To: Mechanical design
Subject: Kick-off, six-axis motion platform

Our customer is a start-up that builds driving and flight cockpits. It needs a Stewart-type motion platform: a table moved in all six directions by six electric legs. It will take 60 a year. The first units must be with paying users this year, so nothing may wait long for tooling.

What it must do:
- Carry 300 kg, with the centre of mass up to 200 mm above the deck.
- From mid height, move 100 mm up and down and tilt 10 degrees either way, one motion at a time. Vertical speed is 250 mm/s.
- Park with the deck no higher than 850 mm, because users climb on.
- Stand within 1.3 x 1.3 m when parked, control gear included, supply and data cords excepted.
- Weigh no more than 200 kg.
- Run indoors at 10 to 35 °C from a 220 V single-phase, 25 A circuit, with 4.5 kW of rated motor power.
- Stay where it is when the power fails.
- Have an emergency stop to ISO 13850 that the operator can reach from outside the moving area.

What it must fit:
- The cockpits stand on four feet at the corners of a 450 mm square. Each foot has four M16 bolts on a 100 mm square.
- The host computer sends poses over Ethernet.
- Sites have concrete floors and will set up to four M10 anchors.

The control gear must be reachable with the cockpit still bolted on.

Factory cost should stay under €9,000 a unit, bought parts included.

We are a machine shop with a small welding bay. The budget covers one simple dedicated tool, and two fitters will assemble every unit.

## Design

**What each leg has to push**

The payload is 300 kg and I allow 48 kg for the table. Parked, the legs lean 36° from upright, so each carries 348 × 9.81 / (6 × 0.81) = 700 N at rest. Tilt and acceleration come on top, so I want over three times that as rated thrust.

A stroke of 200 mm lifts the deck about 232 mm. From mid-stroke that gives 113 mm up and 119 mm down.

**A deck low enough to climb onto**

Six motors with cranks would be lower still. But a 100 mm arm that matches 2.5 kN of thrust needs 250 N m, which means six low-backlash reducers of more than 100:1. The cost aim rules them out, and a rolled ball screw does the same work.

A screw with its motor in line is the simplest leg. The 148 mm motor would take the parked leg from 575 mm to about 685 mm, even after giving back the 38 mm belt box. The deck would then park near 860 mm, before any coupling is counted. So the motor is folded alongside the barrel, 80 mm off the screw, and the deck parks at 732 mm.

**Thrust from a small motor**

A 750 W servo gives 2.39 N m at 3000 rpm. Through a 1:1 belt and a 5 mm lead at 85 % efficiency, that is 2.39 × 2π / 0.005 × 0.85 = 2550 N at 250 mm/s. A 10 mm lead would halve the thrust to under twice the resting load.

Ball screws drive back, so each motor has a spring-applied brake. Its 3.2 N m holds 3.2 × 2π / 0.005 = 4.0 kN at the rod.

The belt is 15 mm wide on 22-tooth pulleys, set to 100 N a span to spare the motor's bearing. The motor slides 2 mm each way to take and tension it. Absolute encoders do without limit switches and their wiring.

**Joints that swing more than 50°**

I allow each leg 56° about one pin and 52° about the other. Ball rod ends usually allow about 15° either way, so each end gets a universal joint: a clevis, a knuckle and an eye, all in C45.

Shoulder screws clamp the ears on hardened sleeves, and self-lubricating bushes run on those. Two bushes offer 18 × 24 = 432 mm², so the 3.8 kN peak presses them with 9 MPa against a rating of 50. The rod is free to turn in its barrel, which supplies the freedom that two universal joints lack.

**Hitting the end at full speed**

If control is lost, a leg reaches its end at 250 mm/s with the motor still pushing 3.8 kN. A polyurethane buffer waits 3 mm beyond each end of the stroke. I estimate 13 J to absorb, with 13.7 kN at the lower buffer. About 10.3 kN of that reaches the screw and its pair of 7201 bearings, which bear 14.6 kN at rest.

The 50 mm barrel also guides the piston, and a bronze bush guides the 30 mm chromed rod. Channels in the piston and one breather let the air through.

**Frames from tube**

A plain 12 mm steel table a metre square would weigh 94 kg, nearly half the allowance. Instead a 3 mm deck lies on 50 × 30 × 2 mm tube. Its two long ribs run through the centres of the four cockpit feet, and the 18 mm bolt holes fall either side of them.

The base is 40 × 30 tube with 3 mm walls, because braking legs pull on it between the corner anchors. Both frames are S235, welded and powder-coated.

Machining whole frames would need a large mill. Instead, 12 mm pads are drilled and reamed first and held in the jig by their pilot holes. The twelve joint centres are measured after welding and entered in the controller.

**Control gear between the legs**

A separate cabinet would put twelve motor and encoder cables across the floor and use up floor space. There is room under the table, so the cabinet stands on a tray between the legs. Three legs' cables enter through each side.

Six drives stand upright on a folded wall, facing a screwed door. Two fans draw an estimated 35 l/s, so 500 W of loss warms the air by 500 / (0.035 × 1.2 × 1005) = 12 K.

A stop button on the cabinet would lie under the moving table, and whoever reached for it could be crushed. The only one therefore sits on a 5 m cord, in a box screwed down at the operator's place, outside the moving area. Both its channels run straight to the safety relay, so the button or a pulled plug cuts the torque and applies the brakes. A clip over the plug's coupling ring, which only a screwdriver opens, keeps it from being unscrewed by hand.

**What sixty a year allows**

That is 360 legs, built from the same parts. The one tool in the budget goes to the barrel's extrusion die, because a profile brings the outside, the bore and four screw channels in one piece. Castings for belt boxes and caps would each need a pattern or die and a wait, so these are milled from 6061. Sheet parts are laser-cut, and bent where they need it. Ball screws with machined ends, motors, drives, bearings, bushes and switchgear are bought.

**Assembly and repair**

Each cylinder is built on the bench from the screw outwards: piston and rod, bearing block, barrel, motor plate, cap, motor, belt, belt box, eyes, knuckles and cable plugs. The cabinet goes onto the base before the legs. A stand then holds the legs at their lean while the table comes down and is pinned. Door, back and switch panel come off with the table and cockpit in place. A plugged hole in each barrel faces the nut's grease nipple when parked.

**Check against the memo**

- **300 kg:** met at rest with the table level, 700 N against 2550 N rated. To be tested when tilted and in motion, with the centre 200 mm up.
- **Travel:** met, 113 mm in the shorter direction against 100. A 10° tilt lifts the furthest joints 450 × sin 10° = 78 mm, within the 100 mm of leg either way.
- **Vertical speed:** met. It is lowest with the legs fully out, at 250 / 0.9 = 278 mm/s against 250.
- **Parked deck:** met, 732 mm against 850.
- **Floor space:** met, about 1.1 × 1.1 m over motor leads and power plug, against 1.3 × 1.3 m. The stop box stands apart; the customer must say if it counts.
- **Mass:** estimated at 160 to 180 kg, to be weighed.
- **Supply:** 6 × 750 W is 4.5 kW, or 20.5 A before losses and power factor, which can take it past 25 A. The drives' joint power must be capped to suit, and the current tested under full motion.
- **Power failure:** met at rest with the table level, 4.0 kN against 700 N. Holding a tilted load and stopping from full speed are to be tested.
- **Emergency stop:** reach met, with the button fixed at the operator's place, outside the moving area. Conformity is to be tested.
- **Cockpit feet and access:** met for the feet, with 18 mm holes on 100 mm squares at 450 mm centres. Changing a drive past the legs is to be tried.
- **Ethernet:** socket and controller board are in place. Receiving poses is to be tested.
- **Floor anchors:** met in number and size, one M10 at each corner. Their hold in the concrete is to be tested.
- **10 to 35 °C:** to be tested, with drives at full load.
- **First units this year:** not shown. The barrel waits for a die, whose delivery date must be asked of the extruder.
- **Cost:** not costed; quotes and shop hours must be added up against €9,000 before release. Rolled screws, six legs of the same parts, frames left unmachined after welding and a single die serve it.
- **One dedicated tool:** missed, as die, welding jig and leg stand make three. The last two must be built from standard clamping parts.
- **Two fitters:** assembly by two is to be tried on the first unit.

These weak spots stay open:
- The platform may run only when bolted down. I estimate up to 5.9 kN on an anchor when the brakes fall in at speed. Left loose, it could tip with its user, so a plate on the tray, below the power plug, and the fitting instructions forbid any run before all four are tightened. These only warn, so a start interlock on the anchors must be added.
- The bearings have little in hand at an end stop, so the force there must be measured before release.
- At peak torque the belt carries 3.56 / 0.0175 = 203 N, which leaves its slack side with no tension. The peak must be lowered or the pulleys enlarged. Tooth jump must be tested, also at an end stop, where the motor's inertia adds to the pull.
- Rod twist changes the leg's length by 0.014 mm a degree, which the controller must correct.

design.py (build123d, millimetres) builds the pieces and their assembly, and ends with product, the parts list, where each made piece names the folder of its shop programs. Its other words: bodies: what moves as one, the first standing still; joins: how the copies of a body hold; joints: a tree, each at 0 in the pose drawn; stops: copies that meet at the end of a range; loops: pins that close a linkage; couples: gears, screws, belts and cables; cables: drawn only; order: each copy with the way it comes from, and how far; show: about six seconds of the product at work; carries: the load of its use; yearly: how many are made in a year; spec: the ratings, loads, sizes and flows of such a product; drives: what moves each axis; tools: tool points with their payload. Part 1 of 3:

FILE: design.py
"""Six-axis motion platform: a steel table on six folded ball-screw cylinders, with its control cabinet."""
import functools
import math

from build123d import *


# ---------------------------------------------------------------- frames
SQUARE = 1000                                    # base and table
TUBE_W, TUBE_WALL, TUBE_R = 30, 2, 4
BASE_H, RIM_H = 40, 50
BASE_WALL = 3                                    # the base's tubes carry the pull of braked legs to the corner anchors
INSIDE = SQUARE - 2 * TUBE_W
TRAY_L, TRAY_W, TRAY_T = 994, 500, 2
TRAY_Z = BASE_H + TRAY_T
LONG_RAIL_Y = (TRAY_W - TUBE_W) / 2
RAIL_AT = (SQUARE - TUBE_W) / 2
OUTER_TIE_L, OUTER_TIE_X = (INSIDE - TRAY_W) / 2, (-272, -172, 172, 272)
CROSS_TIE_L, CROSS_TIE_X = TRAY_W - 2 * TUBE_W, (-272, 172, 410)    # under the tray
TRAY_SCREWS = [(x, y) for x in (-RAIL_AT, RAIL_AT) for y in (-LONG_RAIL_Y, LONG_RAIL_Y)]
TRAY_THREAD, TRAY_HOLE, TRAY_GAP = 5, 5.5, 3
WARNING_L, WARNING_W, WARNING_T = 490, 22, 1.5   # the anchor warning, under the tray's two front screws
GUSSET, GUSSET_T, GUSSET_NIP = 70, 6, 6
ANCHOR_D, ANCHOR_AT = 11, 22                     # the platform runs only when bolted down by four M10 floor anchors
DECK, DECK_T, DECK_R = 990, 3, 5
DECK_HOLE, DECK_GROUPS, DECK_PITCH = 18, 450, 100
SPINE_L, SPINE_END_L = DECK_GROUPS - TUBE_W, (INSIDE - DECK_GROUPS - TUBE_W) / 2    # ribs under the deck
SPINE_END_X, PAD_TIE_Y = (INSIDE - SPINE_END_L) / 2, 360    # a further short rib above each skewed pad
PAD_L, PAD_W, PAD_T, PAD_R = 170, 90, 12, 5

# ---------------------------------------------------------------- universal joints
FOOT_R, HEAD_R, PARTNERS = 440, 450, 84
PAIRS = (240, 0, 120)
PIN_D, PIN_H, KNUCKLE = 12, 38, 42               # pins are ISO 7379 shoulder screws
FORK_W, EAR_R, EYE_W = 50, 16, 24
PIN_SHOULDER, PIN_THREAD, PIN_THREAD_L = 45, 10, 16    # the shoulder ends inside the far ear, so the nut clamps both ears on the sleeve
# Each pin nut is tightened to 50 N m, 20 to 28 kN; the sleeve needs 16 kN not to slip at 3800 N. At 28 kN its ends (110 mm2) press the ears
# with 255 MPa; it shortens by 0.03 and the ears lean in by 0.03, which leaves 0.19 of the end float.
JOURNAL, JOURNAL_PLAY, END_FLOAT = 18, 0.04, 0.25      # the bushes run on that sleeve
BUSH_D, BUSH_L, BUSH_FLANGE, BUSH_FLANGE_T = 22, 10, 26, 2
# As bought, a bush's bore is E7 and its outside r6. The press closes the bore by 0.024, so it runs on the sleeve with 0.05 (0.03 to 0.08 at the limits).
BUSH_OVERSIZE, BUSH_PRESS = 0.04, 0.03
FORK_GAP = EYE_W + 2 * BUSH_FLANGE_T + END_FLOAT       # as clamped: the sleeve's length
FORK_ENTRY, FORK_LEAD, FORK_LEAD_ANGLE = 0.04, 2.5, 30    # the gap is milled that much wider, and opens out at the ears' crowns
FORK_FLARE = FORK_LEAD * math.tan(math.radians(FORK_LEAD_ANGLE))
PIVOT_BORE, PIVOT_EDGE = PIN_D + 0.1, 0.3
CLEVIS_L, CLEVIS_W, CLEVIS_T, CLEVIS_R = 60, 76, 10, 5
EAR_ROOT, EAR_KNEE = 40, 20
CLEVIS_HOLES = [(x, y) for x in (-18, 18) for y in (-29, 29)]
PILOT_D, PILOT_H, PILOT_PLAY = 16, 3, 0.1        # locates clevis and tail eye
CLEVIS_DOWEL, TAIL_DOWEL = (0, 29), (0, 32)      # clock them
KNUCKLE_NECK, KNUCKLE_BLEND, KNUCKLE_FLARE, KNUCKLE_SLOT, KNUCKLE_SLOT_R = 13.5, 12, 24, 22, 7.5
LEAD_IN = 0.5

# ---------------------------------------------------------------- cylinder: heights along the leg, from its tail pin
LEG, STROKE, SCREW_LEAD = 575, 200, 5            # parked length between the eyes
OVERTRAVEL = 3                                   # from each end of the working stroke to its buffer
TAIL_L, TAIL_W, TAIL_T, TAIL_R = 44, 80, 8, 4
TAIL_HOLES = [(x, y) for x in (-12, 12) for y in (-32, 32)]
BOX_Z, BOX_H, PLATE_T, BLOCK_H, BARREL_L, CAP_H = 28, 38, 12, 30, 392, 18
PLATE_Z = BOX_Z + BOX_H
BLOCK_Z = PLATE_Z + PLATE_T
BARREL_Z = BLOCK_Z + BLOCK_H
CAP_Z = BARREL_Z + BARREL_L
BARREL, BARREL_R, BORE = 64, 7, 50               # ISO 15552 size 50: four M8 on a 46.5 square
PORTS = [(x, y) for x in (-23.25, 23.25) for y in (-23.25, 23.25)]
PORT_TAP, PORT_SINK_D, PORT_SINK = 20, 14, 8.5
SLOT_AT, SLOT_NECK, SLOT_LIP, SLOT_W, SLOT_DEPTH = 12, 3, 1.5, 4.4, 4.5
BREATHER_Z = BARREL_L - 20
MOTOR, MOTOR_X, MOTOR_L, MOTOR_FLANGE = 80, 80, 148, 10
MOTOR_PILOT, MOTOR_PILOT_H, MOTOR_SHAFT, MOTOR_SHAFT_L = 70, 3, 19, 35    # 80 frame: 70 pilot, holes on a 90 circle
MOTOR_HOLES = [(45 * math.cos(math.radians(a)), 45 * math.sin(math.radians(a))) for a in (45, 135, 225, 315)]
BOX_L, BOX_W, BOX_R = BARREL / 2 + MOTOR_X + MOTOR / 2, 80, 3
BOX_MID = (BOX_L - BARREL) / 2
BELT_ROOM_W, BELT_ROOM_DEPTH = 46, 31
BOX_SCREWS, BOX_SINK_D, BOX_SINK = [(MOTOR_X, -31), (MOTOR_X, 31)], 10, 6
DOWELS, DOWEL_D, DOWEL_L, DOWEL_OUT = [(32, -32), (32, 32)], 4, 16, 6
DOWEL_HOLE, DOWEL_IN = DOWEL_D + 0.2, DOWEL_L - DOWEL_OUT
SEAT_PLAY, SEAT_SLIDE, SEAT_DEPTH, PULLEY_WAY = 0.2, 4, 3.5, 44    # the motor slides 2 each way to take the belt and to tension it
# Each motor screw draws a steel plate nut against 66 mm2 of its pocket's floor: 6 N m give 7 kN and 106 MPa, and the four hold 3.4 kN against the belt's 0.3.
# The belt is set to 100 N a span (260 Hz when plucked); a tighter one overloads the motor's bearing and the screw's end.
MOTOR_NUT, MOTOR_NUT_R, MOTOR_NUT_T = (10, 12), 3, 5
NUT_SLOT, NUT_SLOT_DEPTH = (MOTOR_NUT[0] + SEAT_SLIDE, MOTOR_NUT[1] + 0.4), 7    # keeps the nut from turning as it slides
REGISTER_D, REGISTER_DEPTH, REGISTER_H, LOCKNUT_WAY = 40, 3, 2.7, 27
BEARING_BORE, BEARING_D, BEARING_W = 12, 32, 10  # 7201 pair, back to back; clamped ring to ring, their matched faces set the preload
BEARING_Z = BLOCK_Z - REGISTER_DEPTH
SHIM_T, SLEEVE_L, LOCKNUT_H = 0.5, 13, 7         # the shim is peeled until the block just clamps the outer rings
SEAL_D, SEAL_W, SEAL_ROOM, BLOCK_WAY, SCREW_WAY = 24, 3, 4, 18, 17
SPIGOT_PLAY, BLOCK_SPIGOT, CAP_SPIGOT = 0.1, 7, 16
GROOVE_D, GROOVE_W, GROOVE_AT = 47.6, 2.1, 2     # for O-rings 47 x 1.5
# The buffers stop a loaded leg from full speed (13 J) while its motor goes on pushing with the 3800 N peak: the lower one in 8 mm at 13.7 kN,
# the upper one in 7 mm at 12.8 kN. The load's share goes straight into the buffer, so screw and bearing get 10.3 kN; the 7201 B bears 14.6 at rest.
LOWER_BUFFER_T, UPPER_BUFFER_T, BUFFER_SINK, BUFFER_PRESS = 36, 30, 4, 0.4
LOWER_BUFFER, UPPER_BUFFER = (40, 22), (44, 32)  # outside, inside
BUFFER_CAP_D, BUFFER_CAP_T, BUFFER_NOSE_H = 44, 4, 6     # its nose meets the nut's flange inside the screws' heads, which stay 1 clear
SCREW_D, DRIVE_END_D, TIP_D, TIP_L = 16, 10, 10, 10.5
SCREW_END_Z, SCREW_TOP_Z = 37, 470
NUT_D, NUT_L, NUT_FLANGE, NUT_FLANGE_T, NUT_FLATS = 28, 42, 48, 10, 40    # DIN 69051 nut 16 x 5
NUT_HOLES = [(19 * math.cos(math.radians(a)), 19 * math.sin(math.radians(a))) for a in (-45, 0, 45, 135, 180, 225)]
LOWER_BUFFER_Z = BARREL_Z + BLOCK_SPIGOT - BUFFER_SINK
BUFFER_CAP_Z = LOWER_BUFFER_Z + LOWER_BUFFER_T
NUT_Z = BUFFER_CAP_Z + BUFFER_CAP_T + BUFFER_NOSE_H + OVERTRAVEL
PISTON_Z = NUT_Z + NUT_FLANGE_T
UPPER_BUFFER_Z = CAP_Z - CAP_SPIGOT + BUFFER_SINK - UPPER_BUFFER_T
PISTON_L = UPPER_BUFFER_Z - OVERTRAVEL - STROKE - PISTON_Z
PISTON_D, PISTON_WAIST, PISTON_LANDS, PISTON_NUT_ROOM, PISTON_TAP = 49, 40, (20, 60), 34, 12
RING_D, RING_W, RING_GROOVE, RING_AT = 46.9, 9.7, 10, (3, PISTON_L - 14)
# Two channels in line with the nut's flats pass the air under the guide rings (45 mm2 for 0.49 l/s), and a cross hole vents the rod's bore.
# So the whole barrel breathes through its breather, and stays within 0.02 bar at full speed.
CHANNEL_W, CHANNEL_FLOOR, ROD_VENT_D, ROD_VENT_Z = 8, 20.5, 4, 41
# The nipple sits in the ball nut's own port. Parked, it faces a plugged hole in the barrel's inner face, which takes a pointed nozzle.
GREASE_THREAD, GREASE_THREAD_L, GREASE_WAY, SERVICE_THREAD, SERVICE_THREAD_L = 6, 6, 2.5, 12, 6
NIPPLE_Z = NUT_Z + NUT_FLANGE_T / 2
ROD_D, ROD_BORE, ROD_TIP_Z = 30, 18, 545
ROD_GROUND = ROD_D - 0.06                        # 0.015 of hard chrome bring it to 30 f7
ROD_THREAD, ROD_THREAD_L, FINE, RELIEF = 26, 20, 1.5, 3.15
ROD_SOCKET, PISTON_LOCK_AT = 8, 19               # the rod's outside centres it in the piston, 30 H7/f7
ROD_Z = PISTON_Z + PISTON_L - ROD_SOCKET
ROD_L = ROD_TIP_Z - ROD_Z
ROD_FLATS, ROD_FLATS_L, LOCK_AT = 28, 16, 8
EYE_THREAD, EYE_THREAD_L = 20, 25
EYE_COLLAR, EYE_NECK, EYE_BALL, EYE_BLEND = 6, 22, 18, 2.5
EYE_SHIM_T = 1                                   # peeled until the tight eye holds the nut's nipple toward the service hole; a layer turns it 12 degrees
EYE_Z = LEG - ROD_TIP_Z - EYE_SHIM_T
# As bought, the rod's bush is E7 inside and r6 outside. The press closes it by 0.025, so the chromed rod runs with 0.055 (0.03 to 0.1 at the limits).
ROD_BUSH_D, ROD_BUSH_L, ROD_BUSH_OVERSIZE, ROD_BUSH_PRESS = 36, 25, 0.05, 0.04
ROD_WAY, WIPER_D, WIPER_H, BOSS_D, BOSS_H = 31, 40, 5, 46, 2
GUIDE_D, GUIDE_L, GUIDE_SOCKET = 17.6, 14, 10
TEETH, BELT_PITCH, BELT_W, BELT_T = 22, 5, 15, 1.7
PULLEY_R = TEETH * BELT_PITCH / (2 * math.pi) - 0.57
PULLEY_W, PULLEY_FLANGE, PULLEY_HUB, BELT_Z = 20, 40, 7, 54
PLUG_X, PLUG_L, PLUG_Z, POWER_PLUG_Y, ENCODER_PLUG_Y = 96, 40, 13, -10, 10
POWER_CABLE, ENCODER_CABLE = 7, 5
CLAMP_X, CLAMP_W, CLAMP_H = 70, 8, 23            # holds both cables under the belt box

# ---------------------------------------------------------------- cabinet: x from its front, z from the tray
CAB_X, CAB_L, CAB_W, CAB_H, CAB_FRONT, CAB_SLOPE = -443, 656, 260, 256, 105, 30
CAB_T, CAB_BEND = 1.5, 1.5
SHELL_W = CAB_W - 2 * CAB_T
SLOPE_L = (CAB_H - CAB_FRONT) / math.sin(math.radians(CAB_SLOPE))
SLOPE_RUN = SLOPE_L * math.cos(math.radians(CAB_SLOPE))
SLOPE = Plane((SLOPE_RUN / 2, 0, (CAB_H + CAB_FRONT) / 2), x_dir=(SLOPE_RUN, 0, CAB_H - CAB_FRONT), z_dir=(CAB_FRONT - CAB_H, 0, SLOPE_RUN))
PANEL_L, PANEL_W, PANEL_R, PANEL_GAP = 258, 228, 16, 0.6
PANEL_SCREWS = [(x, y) for x in (-101, 0, 101) for y in (-98, 98)] + [(x, y) for x in (-117, 117) for y in (-50, 50)]
FRAME_OUT, FRAME_IN, FRAME_T, FRAME_R = (284, 250), (212, 174), 3, 10
BREAKER_AT, BREAKER_NOSE, BREAKER_SCREWS = (-38, 0), (45, 36), 63
SOCKET_Z, INLET_Y, INLET_HOLE, INLET_SCREWS, LAN_Y, LAN_HOLE = 50, -52, 24.5, 26, 58, 22.5
REMOTE_AT, REMOTE_HOLE = (0, SOCKET_Z), 16.5     # the remote stop's socket in the back, y and z
VENT_AT, VENT_D, VENT_HOLE, VENT_PITCH = (532, 136), 136, 4, 9
GROMMET_AT, GROMMET_HOLE, GROMMET_PITCH = (330, 65), 40, 9
FAR_GROMMET_AT = (222, 65)
DOOR_AT, DOOR, DOOR_R, DOORWAY = (450, 137), (392, 232), 8, (366, 204)    # in the far side: the drives are wired and changed through it
DOOR_SCREWS = [(DOOR_AT[0] + x, DOOR_AT[1] + z) for x in (-170, 0, 170) for z in (-109, 109)]
AIR_SLOT, AIR_PITCH, INTAKE_SLOTS, INTAKE_L, INTAKE_ROWS = 4.5, 8, 43, 48, (64, 118)
HOOD_SCREW_Z, SIDE_SCREWS, END_SCREWS = 11, (65, 330, CAB_L - 65), (-70, 70)
CHASSIS_T, CHASSIS_BEND, CHASSIS_H, CHASSIS_LIP = 2, 2, 22, 18
CHASSIS_END_W, CHASSIS_END_H, CHASSIS_INSET = 200, 20, 8
CHASSIS_W = SHELL_W - 0.8                        # the hood is lowered over it
BACK_H, BACK_LIP, BACK_SCREW_Z = CAB_H - 3, 18, CAB_H - 10
CHASSIS_FEET = [(x, y * (SHELL_W / 2 - 11)) for x in (40, 300, 570) for y in (-1, 1)]
DRIVE_X, DRIVE_Z = [588 - 58 * k for k in range(6)], 138         # upright, with their sockets toward the door
DRIVE_W, DRIVE_L, DRIVE_H, DRIVE_FOOT, DRIVE_EAR = 50, 160, 150, 4, 12
DRIVE_SCREWS = [(-15, -(DRIVE_L + DRIVE_EAR) / 2), (15, (DRIVE_L + DRIVE_EAR) / 2)]
WALL_X, WALL_Y, WALL_L, WALL_H, WALL_FOOT = (DRIVE_X[0] + DRIVE_X[-1]) / 2, -90, 348, 212, 24    # the wall that carries the drives
WALL_CHEEK, WALL_NOTCH, WALL_NOTCH_H = 110, 12, 6    # its ends turn forward past the drives' centre of mass; the feet stop short of the corners
WALL_SCREWS = [(side * x, y) for side in (-1, 1) for x, y in ((100, -16), (WALL_L / 2 + 16, WALL_CHEEK - 15))]
WALL_SLOT, WALL_SLOT_Z = (40, 11), 17
DIN_X, DIN_L, DIN_H, DIN_SCREWS = 212, 230, 7.5, (-105, 105)       # EN 60715 top-hat rail
CONTACTOR_Y, TERMINAL_Y, RELAY_Y, SUPPLY_Y = -77, -18, 30, 70
FILTER_AT, FILTER_SCREWS = (100, -88), (-48, 48)
BOARD_AT, BOARD_L, BOARD_W, BOARD_T, BOARD_LIFT = (108, 62), 100, 100, 1.6, 8
BOARD_HOLES, BOARD_HOLE = [(x, y) for x in (-45, 45) for y in (-45, 45)], 3.2
BOARD_PLUGS = {"supply": (42, 27), "fan 1": (42, 9), "fan 2": (42, -2), "safety": (42, -22), "can": (20, -42), "lan": (-20, -39)}
JACK_PEGS, JACK_PEG_D = [(BOARD_PLUGS["lan"][0] + way * 5.7, BOARD_PLUGS["lan"][1] + 0.25) for way in (-1, 1)], 3.25
CHASSIS_STUD, BASE_STUD, PANEL_STUD = (110, -46), (166, -25), (60, -50)    # earth studs, x and y
HOOD_STUD, BACK_STUD, DOOR_STUD = (10, 45), (100, 45), (310, 222)    # earth studs, y or x, and z
STUD_L, STUD_FLANGE, STUD_WAY, STUD_WINDOW = 16, 0.8, 8, (56, 26)
SEAT_NUT_H = 2.5                                 # a thin nut under each earth lug on sheet
LUG_LIFT = STUD_FLANGE + SEAT_NUT_H
FAN, FAN_T, FAN_WAY, FANS = 120, 25, 114, [(-62, 176), (62, 176)]    # y and z
FAN_HOLES = [(x, y) for x in (-52.5, 52.5) for y in (-52.5, 52.5)]
FAN_SCREWS = [(y + a, z + b) for y, z in FANS for a, b in FAN_HOLES]

# ---------------------------------------------------------------- standard screws
PITCH = {3: 0.5, 4: 0.7, 5: 0.8, 6: 1, 8: 1.25}
CLEAR = {3: 3.4, 4: 4.5, 5: 5.5, 6: 6.6, 8: 9}
CAP_HEADS = {4: (7, 3), 5: (8.5, 4), 6: (10, 5), 8: (13, 6)}
BUTTON_HEADS = {3: (5.7, 2), 4: (7.6, 2.5), 5: (9.5, 3)}
NYLON_NUTS = {3: (5.5, 2.4, 4), 4: (7, 3.2, 5), 5: (8, 4.7, 6.2)}
FLANGE_NUTS = {5: (8, 5, 11.8, 1), 10: (15, 10, 21.8, 1.5)}    # DIN 6923: flats, height, flange and its rim
CLINCH_HOLE, STANDOFF_HOLE = 5.4, 4.2            # for self-clinching M4 nuts and M3 standoffs

UP = (Align.CENTER, Align.CENTER, Align.MIN)
CUT = Mode.SUBTRACT
CENTRE = ((0, 0),)


# ================================================================ layout of the legs
def heading(angle):
    return Vector(math.cos(math.radians(angle)), math.sin(math.radians(angle)), 0)


def square_to(way, axis):
    return (way - axis * way.dot(axis)).normalized()


class Leg:
    """The frames of one leg's links. It rises from the lower pair at `pair` degrees to the upper pair 60 degrees to its `side`."""

    def __init__(self, pair, side, rim_z):
        self.pair, self.side = pair, side
        out_low, out_high, lift = heading(pair), heading(pair + 60 * side), Vector(0, 0, PIN_H)
        seat = out_low * FOOT_R + heading(pair + 90) * side * PARTNERS / 2 + Vector(0, 0, BASE_H + PAD_T)
        hanger = out_high * HEAD_R - heading(pair + 60 * side + 90) * side * PARTNERS / 2 + Vector(0, 0, rim_z - PAD_T)
        foot, head = seat + lift, hanger - lift
        way = (head - foot).normalized()
        for _ in range(12):
            tail, eye = foot + square_to(way, out_low) * KNUCKLE, head - square_to(way, out_high) * KNUCKLE
            way = (eye - tail).normalized()
        self.length = (eye - tail).length
        self.seat = Plane(seat, x_dir=out_low, z_dir=(0, 0, 1))
        self.lower = Plane(foot, x_dir=out_low, z_dir=square_to(way, out_low))
        self.barrel = Plane(tail, x_dir=square_to(out_low, way), z_dir=way)
        self.rod = Plane(tail, x_dir=square_to(out_high, way), z_dir=way)
        self.piston = Plane(tail, x_dir=self.barrel.y_dir, z_dir=way)
        self.upper = Plane(head, x_dir=out_high, z_dir=-square_to(way, out_high))
        self.hanger = Plane(hanger, x_dir=out_high, z_dir=(0, 0, -1))


def parked_height():
    """The height of the table's underside when all six legs are drawn in."""
    z = LEG
    for _ in range(20):
        z += LEG - Leg(0, 1, z).length
    return z


RIM_Z = parked_height()
LEGS = [Leg(pair, side, RIM_Z) for pair in PAIRS for side in (-1, 1)]


# ================================================================ features
def boss(d, z0, z1, at=CENTRE, mode=Mode.ADD):
    with Locations(*[(x, y, z0) for x, y in at]):
        Cylinder(d / 2, z1 - z0, align=UP, mode=mode)


def bore(d, z0, z1, at=CENTRE):
    boss(d, z0, z1, at, CUT)


def lead_in(d, z, way, at=CENTRE):
    """The chamfer at the mouth of a bore that opens upward (way 1) or downward (-1) at height z."""
    with Locations(*[Pos(x, y, z) * Rot(90 + 90 * way, 0, 0) for x, y in at]):
        Cone(d / 2 + LEAD_IN, d / 2, LEAD_IN, align=UP, mode=CUT)


def spigot(d, z0, z1):
    """A round boss from z0 to z1, chamfered at z1."""
    with Locations(Pos(0, 0, z0) * Rot(0 if z1 > z0 else 180, 0, 0)):
        Cylinder(d / 2, abs(z1 - z0) - LEAD_IN, align=UP)
        with Locations((0, 0, abs(z1 - z0) - LEAD_IN)):
            Cone(d / 2, d / 2 - LEAD_IN, LEAD_IN, align=UP)


def pin_hole(plane, d, width):
    """A reamed hole along the plane's z through `width`, chamfered at both ends."""
    with Locations(plane):
        bore(d, -width / 2, width / 2)
        lead_in(d, width / 2, 1)
        lead_in(d, -width / 2, -1)


def slab(length, width, z0, z1, at=(0, 0), mode=Mode.ADD):
    with Locations((*at, z0)):
        Box(length, width, z1 - z0, align=UP, mode=mode)


def rounded_slab(length, width, radius, z0, z1, at=(0, 0), mode=Mode.ADD):
    with BuildSketch(Plane.XY.offset(z0), mode=Mode.PRIVATE) as plan:
        with Locations(at):
            RectangleRounded(length, width, radius)
    extrude(plan.sketch, z1 - z0, mode=mode)


def turned(*corners, mode=Mode.ADD):
    """Revolves an outline of (diameter, z) corners about z."""
    with BuildSketch(Plane.XZ, mode=Mode.PRIVATE) as half:
        Polygon(*[(d / 2, z) for d, z in corners], align=None)
    revolve(half.sketch, Axis.Z, mode=mode)


def hexagon(flats, z0, z1, mode=Mode.ADD):
    with BuildSketch(Plane.XY.offset(z0), mode=Mode.PRIVATE) as plan:
        RegularPolygon(flats / 2, 6, major_radius=False)
    extrude(plan.sketch, z1 - z0, mode=mode)


def tangent_from(point, radius):
    """Where a line from a point right of the origin touches the right side of the circle about the origin."""
    angle = math.atan2(point[1], point[0]) - math.copysign(math.acos(radius / math.hypot(*point)), point[1])
    return radius * math.cos(angle), radius * math.sin(angle)


def tube(height, length, mitred=False, wall=TUBE_WALL):
    """Rectangular tube along x; a mitred one is longest on its -y side."""
    with BuildPart() as piece:
        with BuildSketch(Plane.YZ):
            RectangleRounded(TUBE_W, height, TUBE_R)
            RectangleRounded(TUBE_W - 2 * wall, height - 2 * wall, TUBE_R - wall, mode=CUT)
        extrude(amount=length / 2, both=True)
        if mitred:
            with BuildSketch():
                Trapezoid(length + TUBE_W, 2 * TUBE_W, 45)
            extrude(amount=height, both=True, mode=Mode.INTERSECT)
    return piece.part


def flat(sketch, thickness):
    with BuildPart() as piece:
        extrude(sketch, thickness)
    return piece.part


# ================================================================ base and table
def make_base_side_rail():
    return tube(BASE_H, SQUARE, mitred=True, wall=BASE_WALL)


def make_base_end_rail():
    with BuildPart() as rail:
        add(make_base_side_rail())
        bore(TRAY_THREAD, 0, BASE_H, [(-LONG_RAIL_Y, 0), (LONG_RAIL_Y, 0)])
    return rail.part


def make_base_long_rail():
    return tube(BASE_H, INSIDE, wall=BASE_WALL)


def make_base_outer_tie():
    return tube(BASE_H, OUTER_TIE_L, wall=BASE_WALL)


def make_base_cross_tie():
    return tube(BASE_H, CROSS_TIE_L, wall=BASE_WALL)


def gusset_outline():
    with BuildSketch() as plan:
        Polygon((GUSSET_NIP, 0), (GUSSET - 2, 0), (GUSSET - 2, 2), (2, GUSSET - 2), (0, GUSSET - 2), (0, GUSSET_NIP), align=None)
        with Locations((ANCHOR_AT, ANCHOR_AT)):
            Circle(ANCHOR_D / 2, mode=CUT)
    return plan.sketch


def make_gusset():
    return flat(gusset_outline(), GUSSET_T)


PAD_PILOTS = [(0, -PARTNERS / 2), (0, PARTNERS / 2)]
PAD_HOLES = [(x, y + middle) for _, middle in PAD_PILOTS for x, y in CLEVIS_HOLES]
PAD_DOWELS = [(CLEVIS_DOWEL[0], CLEVIS_DOWEL[1] + middle) for _, middle in PAD_PILOTS]


def pad_outline():
    with BuildSketch() as plan:
        RectangleRounded(PAD_W, PAD_L, PAD_R)
    return plan.sketch


def make_joint_pad():
    with BuildPart() as pad:
        extrude(pad_outline(), PAD_T)
        bore(8, 0, PAD_T, PAD_HOLES)
        bore(PILOT_D, 0, PAD_T, PAD_PILOTS)
        bore(DOWEL_D, 0, PAD_T, PAD_DOWELS)
    return pad.part


def tray_outline():
    with BuildSketch() as plan:
        RectangleRounded(TRAY_L, TRAY_W, 3)
        with Locations((FOOT_R + PAD_W / 2, 0)):
            RectangleRounded(2 * (PAD_W + TRAY_GAP), PAD_L + 2 * TRAY_GAP, PAD_R, mode=CUT)
        with Locations(*TRAY_SCREWS):
            Circle(TRAY_HOLE / 2, mode=CUT)
        with Locations(*[(CAB_X + x, y) for x, y in CHASSIS_FEET]):
            Circle(CLEAR[5] / 2, mode=CUT)
        with Locations((CAB_X + BASE_STUD[0], BASE_STUD[1])):
            Circle(STUD_WAY / 2, mode=CUT)
    return plan.sketch


def make_tray():
    return flat(tray_outline(), TRAY_T)


def make_warning_plate():
    """Its engraved words are not drawn"""
    with BuildPart() as plate:
        rounded_slab(WARNING_W, WARNING_L, 3, 0, WARNING_T)
        bore(TRAY_HOLE, 0, WARNING_T, [(0, -LONG_RAIL_Y), (0, LONG_RAIL_Y)])
    return plate.part


def make_table_rim():
    return tube(RIM_H, SQUARE, mitred=True)


def make_table_rib():
    return tube(RIM_H, INSIDE)


def make_table_spine():
    return tube(RIM_H, SPINE_L)


def make_table_spine_end():
    return tube(RIM_H, SPINE_END_L)


def deck_outline():
    with BuildSketch() as plan:
        RectangleRounded(DECK, DECK, DECK_R)
        with GridLocations(DECK_GROUPS, DECK_GROUPS, 2, 2), GridLocations(DECK_PITCH, DECK_PITCH, 2, 2):
            Circle(DECK_HOLE / 2, mode=CUT)
    return plan.sketch


def make_deck():
    return flat(deck_outline(), DECK_T)


# ================================================================ universal joints
def clevis_ear():
    """Seen along the pin, from the clevis's foot."""
    y, z = tangent_from((EAR_ROOT / 2, EAR_KNEE - PIN_H), EAR_R)
    with BuildSketch() as ear:
        with BuildLine():
            Polyline((0, CLEVIS_T), (EAR_ROOT / 2, CLEVIS_T), (EAR_ROOT / 2, EAR_KNEE), (y, PIN_H + z))
            RadiusArc((y, PIN_H + z), (0, PIN_H + EAR_R), -EAR_R)
            mirror(about=Plane.YZ)
        make_face()
    return ear.sketch


def fork_mouth(crown):
    """The lead-in between two ears whose crowns are at that height, seen across the pin."""
    with BuildSketch() as mouth:
        with Locations((0, crown)):
            Trapezoid(FORK_GAP + 2 * FORK_FLARE, FORK_LEAD, 90 - FORK_LEAD_ANGLE, rotation=180, align=(Align.CENTER, Align.MIN))
    return mouth.sketch


def make_clevis():
    with BuildPart() as clevis:
        extrude(Plane.YZ * clevis_ear(), FORK_W / 2, both=True)
        slab(FORK_GAP, CLEVIS_W, CLEVIS_T, 2 * PIN_H, mode=CUT)
        extrude(Plane.XZ * fork_mouth(PIN_H + EAR_R), EAR_R, both=True, mode=CUT)
        rounded_slab(CLEVIS_L, CLEVIS_W, CLEVIS_R, 0, CLEVIS_T)
        spigot(PILOT_D - PILOT_PLAY, 0, -PILOT_H)
        bore(CLEAR[8], 0, CLEVIS_T, CLEVIS_HOLES)
        bore(DOWEL_HOLE, 0, CLEVIS_T, [CLEVIS_DOWEL])
        lead_in(DOWEL_HOLE, 0, -1, [CLEVIS_DOWEL])
        pin_hole(Plane.YZ.shift_origin((0, 0, PIN_H)), PIN_D, FORK_W)
    return clevis.part


def knuckle_side():
    """Seen along the fork's pin: the flat eye below, the round ears above."""
    rise = math.sqrt(KNUCKLE_BLEND ** 2 - (KNUCKLE_BLEND - EAR_R + EYE_W / 2) ** 2)
    with BuildSketch() as side:
        with BuildLine():
            Polyline((0, -EAR_R), (EYE_W / 2, -EAR_R), (EYE_W / 2, KNUCKLE_NECK))
            RadiusArc((EYE_W / 2, KNUCKLE_NECK), (EAR_R, KNUCKLE_NECK + rise), KNUCKLE_BLEND)
            Line((EAR_R, KNUCKLE_NECK + rise), (EAR_R, KNUCKLE))
            RadiusArc((EAR_R, KNUCKLE), (0, KNUCKLE + EAR_R), -EAR_R)
            mirror(about=Plane.YZ)
        make_face()
    return side.sketch


def knuckle_front():
    """Seen along the eye's pin: the round eye flares out to the fork's width."""
    y, z = tangent_from((FORK_W / 2, KNUCKLE_FLARE), EAR_R)
    with BuildSketch() as front:
        with BuildLine():
            RadiusArc((0, -EAR_R), (y, z), -EAR_R)
            Polyline((y, z), (FORK_W / 2, KNUCKLE_FLARE), (FORK_W / 2, 2 * KNUCKLE), (0, 2 * KNUCKLE))
            mirror(about=Plane.YZ)
        make_face()
    return front.sketch


def make_knuckle():
    with BuildPart() as knuckle:
        extrude(Plane.XZ * knuckle_side(), FORK_W / 2, both=True)
        extrude(Plane.YZ * knuckle_front(), FORK_W, both=True, mode=Mode.INTERSECT)
        with BuildSketch(Plane.YZ):
            with Locations((0, KNUCKLE_SLOT)):
                RectangleRounded(FORK_GAP, 2 * KNUCKLE, KNUCKLE_SLOT_R, align=(Align.CENTER, Align.MIN))
        extrude(amount=FORK_W, both=True, mode=CUT)
        extrude(Plane.YZ * fork_mouth(KNUCKLE + EAR_R), EAR_R, both=True, mode=CUT)
        pin_hole(Plane.YZ, BUSH_D, EYE_W)
        pin_hole(Plane.XZ.shift_origin((0, 0, KNUCKLE)), PIN_D, FORK_W)
    return knuckle.part


def make_pivot_sleeve():
    outer, half, c = JOURNAL - JOURNAL_PLAY, FORK_GAP / 2, PIVOT_EDGE
    with BuildPart() as sleeve:
        turned((PIVOT_BORE + 2 * c, -half), (outer - 2 * c, -half), (outer, c - half), (outer, half - c), (outer - 2 * c, half),
               (PIVOT_BORE + 2 * c, half), (PIVOT_BORE, half - c), (PIVOT_BORE, c - half))
    return sleeve.part


def make_tail_eye():
    with BuildPart() as eye:
        with BuildSketch(Plane.XZ):
            Circle(EAR_R)
            Rectangle(2 * EAR_R, BOX_Z - TAIL_T, align=(Align.CENTER, Align.MIN))
        extrude(amount=EYE_W / 2, both=True)
        rounded_slab(TAIL_L, TAIL_W, TAIL_R, BOX_Z - TAIL_T, BOX_Z)
        spigot(PILOT_D - PILOT_PLAY, BOX_Z, BOX_Z + PILOT_H)
        bore(CLEAR[6], BOX_Z - TAIL_T, BOX_Z, TAIL_HOLES)
        bore(DOWEL_HOLE, BOX_Z - TAIL_T, BOX_Z, [TAIL_DOWEL])
        lead_in(DOWEL_HOLE, BOX_Z, 1, [TAIL_DOWEL])
        pin_hole(Plane.XZ, BUSH_D, EYE_W)
    return eye.part


def stud(d, length):
    """(diameter, z) corners of a fine-threaded stud that hangs from a shoulder at z = 0, with its chamfer and relief."""
    core = d - 1.6 * FINE
    return [(core, -length), (d, -length + 0.8 * FINE), (d, -RELIEF), (core, -RELIEF), (core, 0)]


def rod_eye_outline():
    """Half the section of the turned blank: stud, collar, neck and ball."""
    with BuildSketch() as half:
        with Locations((0, EYE_Z)):
            Circle(EYE_BALL)
        Polygon((0, -EYE_THREAD_L), *[(d / 2, z) for d, z in stud(EYE_THREAD, EYE_THREAD_L)], (ROD_D / 2, 0), (ROD_D / 2, EYE_COLLAR),
                (EYE_NECK / 2, EYE_COLLAR + (ROD_D - EYE_NECK) / 2), (EYE_NECK / 2, EYE_Z), (0, EYE_Z), align=None)
        split(bisect_by=Plane.YZ)
        fillet([v for v in half.vertices() if abs(v.X - EYE_NECK / 2) < 0.01 and v.Y > EYE_COLLAR], EYE_BLEND)
    return half.sketch


def make_rod_eye():
    with BuildPart() as eye:
        revolve(Plane.XZ * rod_eye_outline(), Axis.Z)
        for side in (-1, 1):
            slab(2 * EYE_BALL, EYE_BALL, EYE_Z - EYE_BALL + 2, EYE_Z + EYE_BALL, (0, side * (EYE_W + EYE_BALL) / 2), CUT)
        pin_hole(Plane.XZ.shift_origin((0, 0, EYE_Z)), BUSH_D, EYE_W)
    return eye.part


# ================================================================ cylinder
def make_belt_box():
    with BuildPart() as box:
        rounded_slab(BOX_L, BOX_W, BOX_R, 0, BOX_H, (BOX_MID, 0))
        with BuildSketch(Plane.XY.offset(BOX_H)):
            with Locations((MOTOR_X / 2, 0)):
                SlotCenterToCenter(MOTOR_X, BELT_ROOM_W)
        extrude(amount=-BELT_ROOM_DEPTH, mode=CUT)
        bore(CLEAR[6], 0, BOX_H, TAIL_HOLES)
        bore(CLEAR[5], 0, BOX_H, BOX_SCREWS)
        bore(BOX_SINK_D, 0, BOX_SINK, BOX_SCREWS)
        bore(4, 0, BOX_H, [(CLAMP_X, 0)])
        bore(DOWEL_HOLE, BOX_H - DOWEL_OUT - 2, BOX_H, DOWELS)
        lead_in(DOWEL_HOLE, BOX_H, 1, DOWELS)
        bore(DOWEL_D, 0, DOWEL_IN + 2, [TAIL_DOWEL])
        bore(PILOT_D, 0, PILOT_H + 0.5)
        lead_in(PILOT_D, 0, -1)
    return box.part


MOTOR_SCREWS = [(MOTOR_X + x, y) for x, y in MOTOR_HOLES]


def make_motor_plate():
    with BuildPart() as plate:
        rounded_slab(BOX_L, BOX_W, BOX_R, 0, PLATE_T, (BOX_MID, 0))
        with BuildSketch(Plane.XY.offset(PLATE_T)):
            with Locations((MOTOR_X, 0)):
                SlotCenterToCenter(SEAT_SLIDE, MOTOR_PILOT + SEAT_PLAY)
        extrude(amount=-SEAT_DEPTH, mode=CUT)
        bore(PULLEY_WAY, 0, PLATE_T, [(MOTOR_X, 0)])
        bore(LOCKNUT_WAY, 0, PLATE_T)
        bore(REGISTER_D, PLATE_T - REGISTER_DEPTH, PLATE_T)
        lead_in(REGISTER_D, PLATE_T, 1)
        bore(CLEAR[8], 0, PLATE_T, PORTS)
        bore(PORT_SINK_D, 0, PORT_SINK, PORTS)
        bore(6, 0, PLATE_T, TAIL_HOLES)
        bore(5, 0, PLATE_T, BOX_SCREWS)
        with BuildSketch():
            with Locations(*MOTOR_SCREWS):
                SlotCenterToCenter(SEAT_SLIDE, CLEAR[5])
        extrude(amount=PLATE_T, mode=CUT)
        for point in MOTOR_SCREWS:
            rounded_slab(*NUT_SLOT, MOTOR_NUT_R, 0, NUT_SLOT_DEPTH, point, CUT)
        bore(DOWEL_D, 0, PLATE_T, DOWELS)
    return plate.part


def motor_nut_outline():
    with BuildSketch() as plan:
        RectangleRounded(*MOTOR_NUT, MOTOR_NUT_R)
    return plan.sketch


def make_motor_nut():
    with BuildPart() as nut:
        extrude(motor_nut_outline(), MOTOR_NUT_T)
        bore(5, 0, MOTOR_NUT_T)
    return nut.part


def o_ring_groove(z):
    with BuildSketch(Plane.XY.offset(z), mode=Mode.PRIVATE) as ring:
        Circle(BORE / 2)
        Circle(GROOVE_D / 2, mode=CUT)
    extrude(ring.sketch, GROOVE_W, mode=CUT)


BEARING_SEAT = 2 * BEARING_W + SHIM_T - REGISTER_DEPTH


def make_bearing_block():
    top = BLOCK_H + BLOCK_SPIGOT
    with BuildPart() as block:
        rounded_slab(BARREL, BARREL, BARREL_R, 0, BLOCK_H)
        spigot(REGISTER_D - SPIGOT_PLAY, 0, -REGISTER_H)
        spigot(BORE - SPIGOT_PLAY, BLOCK_H, top)
        o_ring_groove(BLOCK_H + GROOVE_AT)
        bore(BEARING_D, -REGISTER_H, BEARING_SEAT)
        lead_in(BEARING_D, -REGISTER_H, -1)
        bore(SEAL_D, BEARING_SEAT, BEARING_SEAT + SEAL_ROOM)
        lead_in(SEAL_D, BEARING_SEAT, -1)
        bore(BLOCK_WAY, 0, top)
        bore(LOWER_BUFFER[0] - BUFFER_PRESS, top - BUFFER_SINK, top)
        lead_in(LOWER_BUFFER[0] - BUFFER_PRESS, top, 1)
        bore(CLEAR[8], 0, BLOCK_H, PORTS)
    return block.part


def barrel_section(inside=BORE):
    with BuildSketch() as section:
        RectangleRounded(BARREL, BARREL, BARREL_R)
        Circle(inside / 2, mode=CUT)
        with Locations(*PORTS):
            Circle(6.8 / 2, mode=CUT)
        with PolarLocations(BARREL / 2, 4), Locations((0, -SLOT_AT), (0, SLOT_AT)):
            Rectangle(2 * SLOT_LIP + 1, SLOT_NECK, mode=CUT)
            with Locations((-(SLOT_LIP + SLOT_DEPTH) / 2, 0)):
                RectangleRounded(SLOT_DEPTH - SLOT_LIP, SLOT_W, 0.6, mode=CUT)
    return section.sketch


def make_barrel():
    with BuildPart() as barrel:
        extrude(barrel_section(), BARREL_L)
        bore(8, 0, PORT_TAP, PORTS)
        bore(8, BARREL_L - PORT_TAP, BARREL_L, PORTS)
        lead_in(BORE, 0, -1)
        lead_in(BORE, BARREL_L, 1)
        with Locations(Plane.YZ.shift_origin((0, 0, BREATHER_Z))):
            bore(5, 0, BARREL)
        with Locations(Plane.YZ.shift_origin((0, 0, NIPPLE_Z - BARREL_Z))):
            bore(SERVICE_THREAD, -BARREL, 0)
    return barrel.part


ROD_BUSH_Z = BUFFER_SINK - CAP_SPIGOT


def make_front_cap():
    top = CAP_H + BOSS_H
    with BuildPart() as cap:
        rounded_slab(BARREL, BARREL, BARREL_R, 0, CAP_H)
        spigot(BOSS_D, CAP_H, top)
        spigot(BORE - SPIGOT_PLAY, 0, -CAP_SPIGOT)
        o_ring_groove(-GROOVE_AT - GROOVE_W)
        bore(UPPER_BUFFER[0] - BUFFER_PRESS, -CAP_SPIGOT, ROD_BUSH_Z)
        lead_in(UPPER_BUFFER[0] - BUFFER_PRESS, -CAP_SPIGOT, -1)
        bore(ROD_BUSH_D, ROD_BUSH_Z, ROD_BUSH_Z + ROD_BUSH_L)
        lead_in(ROD_BUSH_D, ROD_BUSH_Z, -1)
        bore(ROD_WAY, 0, top)
        bore(WIPER_D, top - WIPER_H, top)
        lead_in(WIPER_D, top, 1)
        bore(CLEAR[8], 0, CAP_H, PORTS)
        bore(PORT_SINK_D, CAP_H - PORT_SINK, CAP_H, PORTS)
    return cap.part


def make_rod_bush():
    outer, inner, c = ROD_BUSH_D + ROD_BUSH_PRESS, ROD_D + ROD_BUSH_OVERSIZE, LEAD_IN
    with BuildPart() as bush:
        turned((inner + 2 * c, 0), (outer - 2 * c, 0), (outer, c), (outer, ROD_BUSH_L - c), (outer - 2 * c, ROD_BUSH_L),
               (inner + 2 * c, ROD_BUSH_L), (inner, ROD_BUSH_L - c), (inner, c))
    return bush.part


def buffer(outer, inner, length):
    """A plain spring tube, chamfered at z = 0, where it is pressed into its seat."""
    with BuildPart() as piece:
        turned((inner, 0), (outer - 2 * LEAD_IN, 0), (outer, LEAD_IN), (outer, length), (inner, length))
    return piece.part


def make_lower_buffer():
    return buffer(*LOWER_BUFFER, LOWER_BUFFER_T)


def make_upper_buffer():
    return buffer(*UPPER_BUFFER, UPPER_BUFFER_T)


def make_buffer_cap():
    with BuildPart() as cap:
        boss(BUFFER_CAP_D, 0, BUFFER_CAP_T)
        spigot(NUT_D, BUFFER_CAP_T, BUFFER_CAP_T + BUFFER_NOSE_H)
        spigot(LOWER_BUFFER[1] + BUFFER_PRESS, 0, -BUFFER_SINK)
        bore(BLOCK_WAY, -BUFFER_SINK, BUFFER_CAP_T + BUFFER_NOSE_H)
    return cap.part


PISTON_THREAD_L, PISTON_CORE_L = ROD_SOCKET + ROD_THREAD_L + 3, ROD_SOCKET + ROD_THREAD_L + 8
WAIST_RAMP = PISTON_D - PISTON_WAIST


def make_piston():
    low, high = PISTON_LANDS
    with BuildPart() as piston:
        turned((0, 0), (PISTON_D - 2, 0), (PISTON_D, 1), (PISTON_D, low), (PISTON_WAIST, low + WAIST_RAMP), (PISTON_WAIST, high - WAIST_RAMP),
               (PISTON_D, high), (PISTON_D, PISTON_L - 1), (PISTON_D - 2, PISTON_L), (0, PISTON_L))
        with BuildSketch(*[Plane.XY.offset(z) for z in RING_AT]):
            Circle(BORE / 2)
            Circle(RING_D / 2, mode=CUT)
        extrude(amount=RING_GROOVE, mode=CUT)
        for side in (-1, 1):
            slab(CHANNEL_W, BORE, 0, PISTON_L, (0, side * (CHANNEL_FLOOR + BORE / 2)), CUT)
        with Locations(Plane.YZ.shift_origin((0, 0, ROD_VENT_Z))):
            bore(ROD_VENT_D, 0, PISTON_D)
        bore(SCREW_WAY, 0, PISTON_L)
        bore(NUT_D, 0, PISTON_NUT_ROOM)
        lead_in(NUT_D, 0, -1)
        bore(ROD_D, PISTON_L - ROD_SOCKET, PISTON_L)
        lead_in(ROD_D, PISTON_L, 1)
        bore(ROD_THREAD, PISTON_L - PISTON_THREAD_L, PISTON_L)
        bore(ROD_THREAD - FINE, PISTON_L - PISTON_CORE_L, PISTON_L)
        bore(5, 0, PISTON_TAP, NUT_HOLES)
        bore(5 - PITCH[5], 0, PISTON_TAP + 3, NUT_HOLES)
        with Locations(Plane.YZ.shift_origin((0, 0, PISTON_L - PISTON_LOCK_AT))):
            bore(4, 0, PISTON_D)
    return piston.part


ROD_TAP_L, ROD_CORE_L = EYE_THREAD_L + 3, EYE_THREAD_L + 8


def make_rod():
    with BuildPart() as rod:
        turned((ROD_BORE, -ROD_THREAD_L), *stud(ROD_THREAD, ROD_THREAD_L), (ROD_GROUND - 2 * LEAD_IN, 0), (ROD_GROUND, LEAD_IN),
               (ROD_GROUND, ROD_L - LEAD_IN), (ROD_GROUND - 2 * LEAD_IN, ROD_L), (ROD_BORE, ROD_L))
        bore(EYE_THREAD, ROD_L - ROD_TAP_L, ROD_L)
        bore(EYE_THREAD - FINE, ROD_L - ROD_CORE_L, ROD_L)
        lead_in(ROD_BORE, -ROD_THREAD_L, -1)
        for side in (-1, 1):
            slab(ROD_D, ROD_D, ROD_L - ROD_FLATS_L, ROD_L, (0, side * (ROD_FLATS + ROD_D) / 2), CUT)
        with Locations(Plane.ZX.shift_origin((0, 0, ROD_L - LOCK_AT))):
            bore(4, 0, ROD_D)
    return rod.part


def make_tip_guide():
    with BuildPart() as guide:
        turned((0, 0), (GUIDE_D - 1, 0), (GUIDE_D, 0.5), (GUIDE_D, GUIDE_L - 1), (GUIDE_D - 2, GUIDE_L), (0, GUIDE_L))
        bore(TIP_D, 0, GUIDE_SOCKET)
        lead_in(TIP_D, 0, -1)
        bore(CLEAR[5], 0, GUIDE_L)
    return guide.part


# ================================================================ cabinet
def hood_outline(inset=0):
    """The hood seen from its side; with an inset, the room inside its shell."""
    knee, crest = inset * math.tan(math.radians(90 - CAB_SLOPE) / 2), inset * math.tan(math.radians(CAB_SLOPE) / 2)
    with BuildSketch() as side:
        Polygon((inset, 0), (CAB_L - inset, 0), (CAB_L - inset, CAB_H - inset), (SLOPE_RUN + crest, CAB_H - inset), (inset, CAB_FRONT - knee), align=None)
        fillet([v for v in side.vertices() if v.Y > 1], CAB_BEND + CAB_T - inset)
    return side.sketch


INLET_HOLES = [(INLET_Y + a * INLET_SCREWS / 2, SOCKET_Z + b * INLET_SCREWS / 2) for a in (-1, 1) for b in (-1, 1)]

def make_cabinet_shell():
    with BuildPart() as shell:
        extrude(Plane.XZ * hood_outline(), SHELL_W / 2, both=True)
        extrude(Plane.XZ * hood_outline(CAB_T), SHELL_W / 2, both=True, mode=CUT)
        with BuildSketch(SLOPE):
            RectangleRounded(PANEL_L + 2 * PANEL_GAP, PANEL_W + 2 * PANEL_GAP, PANEL_R + PANEL_GAP)
        extrude(amount=-CAB_T, mode=CUT)
        slab(4 * CAB_T, CAB_W, 0, CAB_H - BACK_LIP, (CAB_L, 0), CUT)
        with Locations(Plane.YZ):
            bore(INLET_HOLE, 0, CAB_T, [(INLET_Y, SOCKET_Z)])
            bore(CLEAR[3], 0, CAB_T, INLET_HOLES)
            bore(LAN_HOLE, 0, CAB_T, [(LAN_Y, SOCKET_Z)])
            bore(CLEAR[5], 0, CAB_T, [(y, HOOD_SCREW_Z) for y in END_SCREWS])
            bore(CLINCH_HOLE, CAB_L - CAB_T, CAB_L, [(y, BACK_SCREW_Z) for y in END_SCREWS])
    return shell.part


def back_outline():
    with BuildSketch() as back:
        RectangleRounded(CAB_W, BACK_H, 2, align=(Align.CENTER, Align.MIN))
        with Locations(*[(y, z) for y in END_SCREWS for z in (HOOD_SCREW_Z, BACK_SCREW_Z)]):
            Circle(CLEAR[5] / 2, mode=CUT)
        with Locations(*FAN_SCREWS):
            Circle(CLEAR[4] / 2, mode=CUT)
        with Locations(REMOTE_AT):
            Circle(REMOTE_HOLE / 2, mode=CUT)
        bars = int((FAN_WAY / 2 - AIR_SLOT) / AIR_PITCH)
        for y in (AIR_PITCH * k for k in range(-bars, bars + 1)):
            with Locations(*FANS), Locations((y, 0)):
                SlotOverall(round(math.sqrt(FAN_WAY ** 2 - 4 * y ** 2)), AIR_SLOT, rotation=90, mode=CUT)
    return back.sketch


def make_cabinet_back():
    return flat(back_outline(), CAB_T)


def vent_holes():
    reach, row = range(-12, 13), VENT_PITCH * math.sin(math.radians(60))
    grid = [(VENT_PITCH * (i + j % 2 / 2), row * j) for j in reach for i in reach]
    return [(VENT_AT[0] + x, VENT_AT[1] + z) for x, z in grid if math.hypot(x, z) < VENT_D / 2]


def wall_outline(grommet):
    with BuildSketch() as side:
        add(hood_outline())
        with Locations(grommet):
            Circle(GROMMET_HOLE / 2, mode=CUT)
        with Locations(*[(x, HOOD_SCREW_Z) for x in SIDE_SCREWS]):
            Circle(CLEAR[5] / 2, mode=CUT)
    return side.sketch


def side_outline():
    with BuildSketch() as side:
        add(wall_outline(GROMMET_AT))
        with Locations(*vent_holes()):
            Circle(VENT_HOLE / 2, mode=CUT)
    return side.sketch


def make_cabinet_side():
    return flat(side_outline(), CAB_T)


def far_side_outline():
    with BuildSketch() as side:
        add(wall_outline(FAR_GROMMET_AT))
        with Locations(DOOR_AT):
            RectangleRounded(*DOORWAY, DOOR_R, mode=CUT)
        with Locations(*DOOR_SCREWS):
            Circle(CLINCH_HOLE / 2, mode=CUT)
    return side.sketch


def make_cabinet_far_side():
    return flat(far_side_outline(), CAB_T)


def door_outline():
    with BuildSketch() as door:
        with Locations(DOOR_AT):
            RectangleRounded(*DOOR, DOOR_R)
        with Locations(*DOOR_SCREWS):
            Circle(CLEAR[5] / 2, mode=CUT)
        with Locations(*[(DOOR_AT[0], z) for z in INTAKE_ROWS]), GridLocations(AIR_PITCH, 0, INTAKE_SLOTS, 1):
            SlotOverall(INTAKE_L, AIR_SLOT, rotation=90, mode=CUT)
    return door.sketch


def make_cabinet_door():
    return flat(door_outline(), CAB_T)


def frame_outline():
    with BuildSketch() as plan:
        RectangleRounded(*FRAME_OUT, FRAME_R)
        RectangleRounded(*FRAME_IN, FRAME_R, mode=CUT)
    return plan.sketch


def make_panel_frame():
    with BuildPart() as frame:
        extrude(frame_outline(), FRAME_T)
        bore(3, 0, FRAME_T, PANEL_SCREWS)
    return frame.part


BREAKER_HOLES = [(BREAKER_AT[0] + way * BREAKER_SCREWS / 2, BREAKER_AT[1]) for way in (-1, 1)]


def panel_outline():
    with BuildSketch() as plan:
        RectangleRounded(PANEL_L, PANEL_W, PANEL_R)
        with Locations(*PANEL_SCREWS):
            Circle(CLEAR[3] / 2 + 0.2, mode=CUT)
        with Locations(BREAKER_AT):
            RectangleRounded(BREAKER_NOSE[0] + 1, BREAKER_NOSE[1] + 1, 0.8, mode=CUT)
        with Locations(*BREAKER_HOLES):
            Circle(CLEAR[5] / 2, mode=CUT)
    return plan.sketch


def make_switch_panel():
    return flat(panel_outline(), CAB_T)


def bent_section(plane, corners):
    """The section of chassis-gauge strip whose outside runs through the corners, turning left at each."""
    corners = [Vector(*c) for c in corners]
    lefts = [Vector(a.Y - b.Y, b.X - a.X).normalized() for a, b in zip(corners, corners[1:])]
    inner = [c + (a + b) * (CHASSIS_T / (1 + a.dot(b))) for c, a, b in zip(corners, lefts[:1] + lefts, lefts + lefts[-1:])]
    with BuildSketch(mode=Mode.PRIVATE) as strip:
        Polygon(*corners, *inner[::-1], align=None)
        for points, radius in ((corners, CHASSIS_BEND + CHASSIS_T), (inner, CHASSIS_BEND)):
            fillet([v for v in strip.vertices() if any((Vector(v) - p).length < 0.01 for p in points[1:-1])], radius)
    return plane * strip.sketch


DRIVE_HOLES = [(middle + x, DRIVE_Z - y) for middle in DRIVE_X for x, y in DRIVE_SCREWS]
DIN_HOLES = [(DIN_X, y) for y in DIN_SCREWS]
FILTER_HOLES = [(FILTER_AT[0] + x, FILTER_AT[1]) for x in FILTER_SCREWS]
WALL_HOLES = [(WALL_X + x, WALL_Y + y) for x, y in WALL_SCREWS]
STANDOFF_HOLES = [(BOARD_AT[0] + x, BOARD_AT[1] + y) for x, y in BOARD_HOLES]
CHASSIS_HOLES = WALL_HOLES + DIN_HOLES + FILTER_HOLES
WALL_NUTS, WALL_SLOTS = [(x - WALL_X, z - CHASSIS_H) for x, z in DRIVE_HOLES], [(x - WALL_X, WALL_SLOT_Z) for x in DRIVE_X]
WINDOW_AT = (BASE_STUD[0] - STUD_WINDOW[0] / 4, BASE_STUD[1])


def make_chassis():
    """A raised floor: its long sides turn down and in to stand on the tray, and its ends turn down for the hood's screws."""
    half, foot, end = CHASSIS_W / 2, CHASSIS_W / 2 - CHASSIS_LIP, CHASSIS_H - CHASSIS_END_H
    with BuildPart() as chassis:
        section = [(foot, 0), (half, 0), (half, CHASSIS_H), (-half, CHASSIS_H), (-half, 0), (-foot, 0)]
        extrude(bent_section(Plane.YZ.offset(CHASSIS_INSET), section), CAB_L - 2 * CHASSIS_INSET, dir=(1, 0, 0))
        section = [(CAB_L, end), (CAB_L, CHASSIS_H), (CAB_T, CHASSIS_H), (CAB_T, end)]
        extrude(bent_section(Plane.XZ, section), CHASSIS_END_W / 2, both=True)
        bore(CLINCH_HOLE, CHASSIS_H - CHASSIS_T, CHASSIS_H, CHASSIS_HOLES)
        bore(STANDOFF_HOLE, CHASSIS_H - CHASSIS_T, CHASSIS_H, STANDOFF_HOLES)
        rounded_slab(*STUD_WINDOW, 6, 0, CHASSIS_H, WINDOW_AT, CUT)
        bore(CLINCH_HOLE, 0, CHASSIS_T, CHASSIS_FEET)
        with Locations(Plane.XZ):
            bore(CLINCH_HOLE, -half, half, [(x, HOOD_SCREW_Z) for x in SIDE_SCREWS])
        with Locations(Plane.YZ):
            bore(CLINCH_HOLE, 0, CAB_L, [(y, HOOD_SCREW_Z) for y in END_SCREWS])
    return chassis.part


def make_drive_wall():
    """A sloping cheek braces each end, and three feet turn outward on the chassis; the slots pass the vent's air to the drives."""
    half, foot = WALL_L / 2, [(-WALL_FOOT, 0), (CHASSIS_T, 0), (CHASSIS_T, WALL_NOTCH_H)]
    with BuildPart() as wall:
        section = [(-half, WALL_CHEEK), (-half, 0), (half, 0), (half, WALL_CHEEK)]
        extrude(bent_section(Plane.XY.offset(WALL_NOTCH_H), section), WALL_H - WALL_NOTCH_H, dir=(0, 0, 1))
        with BuildSketch(Plane.YZ):
            Polygon((WALL_CHEEK, WALL_FOOT), (WALL_CHEEK, WALL_H), (WALL_FOOT, WALL_H), align=None)
        extrude(amount=half, both=True, mode=CUT)
        extrude(bent_section(Plane.YZ, foot), half - WALL_NOTCH, both=True)
        for side in (-1, 1):
            across = Plane((side * half, (WALL_CHEEK + WALL_NOTCH) / 2, 0), x_dir=(-side, 0, 0), z_dir=(0, side, 0))
            extrude(bent_section(across, foot), (WALL_CHEEK - WALL_NOTCH) / 2, both=True)
        bore(CLEAR[4], 0, CHASSIS_T, WALL_SCREWS)
        with BuildSketch(Plane.XZ):
            with Locations(*WALL_NUTS):
                Circle(CLINCH_HOLE / 2)
            with Locations(*WALL_SLOTS):
                SlotOverall(*WALL_SLOT)
        extrude(amount=-CHASSIS_T, mode=CUT)
    return wall.part


def make_controller_board():
    with BuildPart() as board:
        slab(BOARD_L, BOARD_W, 0, BOARD_T)
        bore(BOARD_HOLE, 0, BOARD_T, BOARD_HOLES)
        bore(JACK_PEG_D, 0, BOARD_T, JACK_PEGS)
    return board.part


# ================================================================ standard parts
@functools.cache
def cap_screw(d, length):
    head, key = CAP_HEADS[d]
    with BuildPart() as screw:
        turned((0, -length), (0.85 * d, -length), (d, -length + 0.075 * d), (d, 0), (head, 0), (head, 0.9 * d), (head - 0.18 * d, d), (0, d))
        hexagon(key, 0.45 * d, d, CUT)
    return screw.part


@functools.cache
def button_screw(d, length):
    (head, key), high = BUTTON_HEADS[d], 0.55 * d
    with BuildPart() as screw:
        with BuildSketch(Plane.XZ):
            with BuildLine():
                Polyline((0.6 * key, high), (0, high), (0, -length), (d / 2, -length), (d / 2, 0), (head / 2, 0), (head / 2, 0.15 * high))
                RadiusArc((head / 2, 0.15 * high), (0.6 * key, high), -0.7 * head)
            make_face()
        revolve(axis=Axis.Z)
        hexagon(key, 0.3 * high, high, CUT)
    return screw.part


@functools.cache
def set_screw(length):
    with BuildPart() as screw:
        turned((0, -length), (3.1, -length), (4, 0.45 - length), (4, 0), (0, 0))
        hexagon(2, -1.5, 0, CUT)
    return screw.part


def make_tray_screw():
    with BuildPart() as screw:
        turned((0, -10), (4.2, -10), (TRAY_THREAD, -9.6), (TRAY_THREAD, 0), (9.5, 0), (9.5, 2.1), (6.4, 3.7), (0, 3.7))
        slab(4.4, 1, 2, 4, mode=CUT)
        slab(1, 4.4, 2, 4, mode=CUT)
    return screw.part


def make_pin():
    tip = -PIN_SHOULDER - PIN_THREAD_L
    with BuildPart() as pin:
        turned((0, tip), (PIN_THREAD - 1.6, tip), (PIN_THREAD, tip + 1), (PIN_THREAD, -PIN_SHOULDER), (PIN_D - 1, -PIN_SHOULDER), (PIN_D - 0.04, 0.5 - PIN_SHOULDER),
               (PIN_D - 0.04, 0), (18, 0), (18, 8), (16, 9), (0, 9))
        hexagon(6, 4, 9, CUT)
    return pin.part


def flange_nut(d):
    flats, high, flange, rim = FLANGE_NUTS[d]
    with BuildPart() as nut:
        hexagon(flats, 0, high)
        turned((0, 0), (flange, 0), (flange, rim), (flats - 1, 2 * rim), (0, 2 * rim))
        bore(d, 0, high)
    return nut.part


@functools.cache
def nylon_nut(d):
    flats, body, high = NYLON_NUTS[d]
    with BuildPart() as nut:
        hexagon(flats, 0, body)
        turned((0, body), (0.94 * flats, body), (0.94 * flats, (body + 2 * high) / 3), (0.8 * flats, high), (0, high))
        bore(d, 0, high)
    return nut.part


def make_clinch_nut():
    with BuildPart() as nut:
        boss(7.9, 0, 2)
        boss(CLINCH_HOLE, -0.9, 0)
        bore(4, -0.9, 2)
    return nut.part
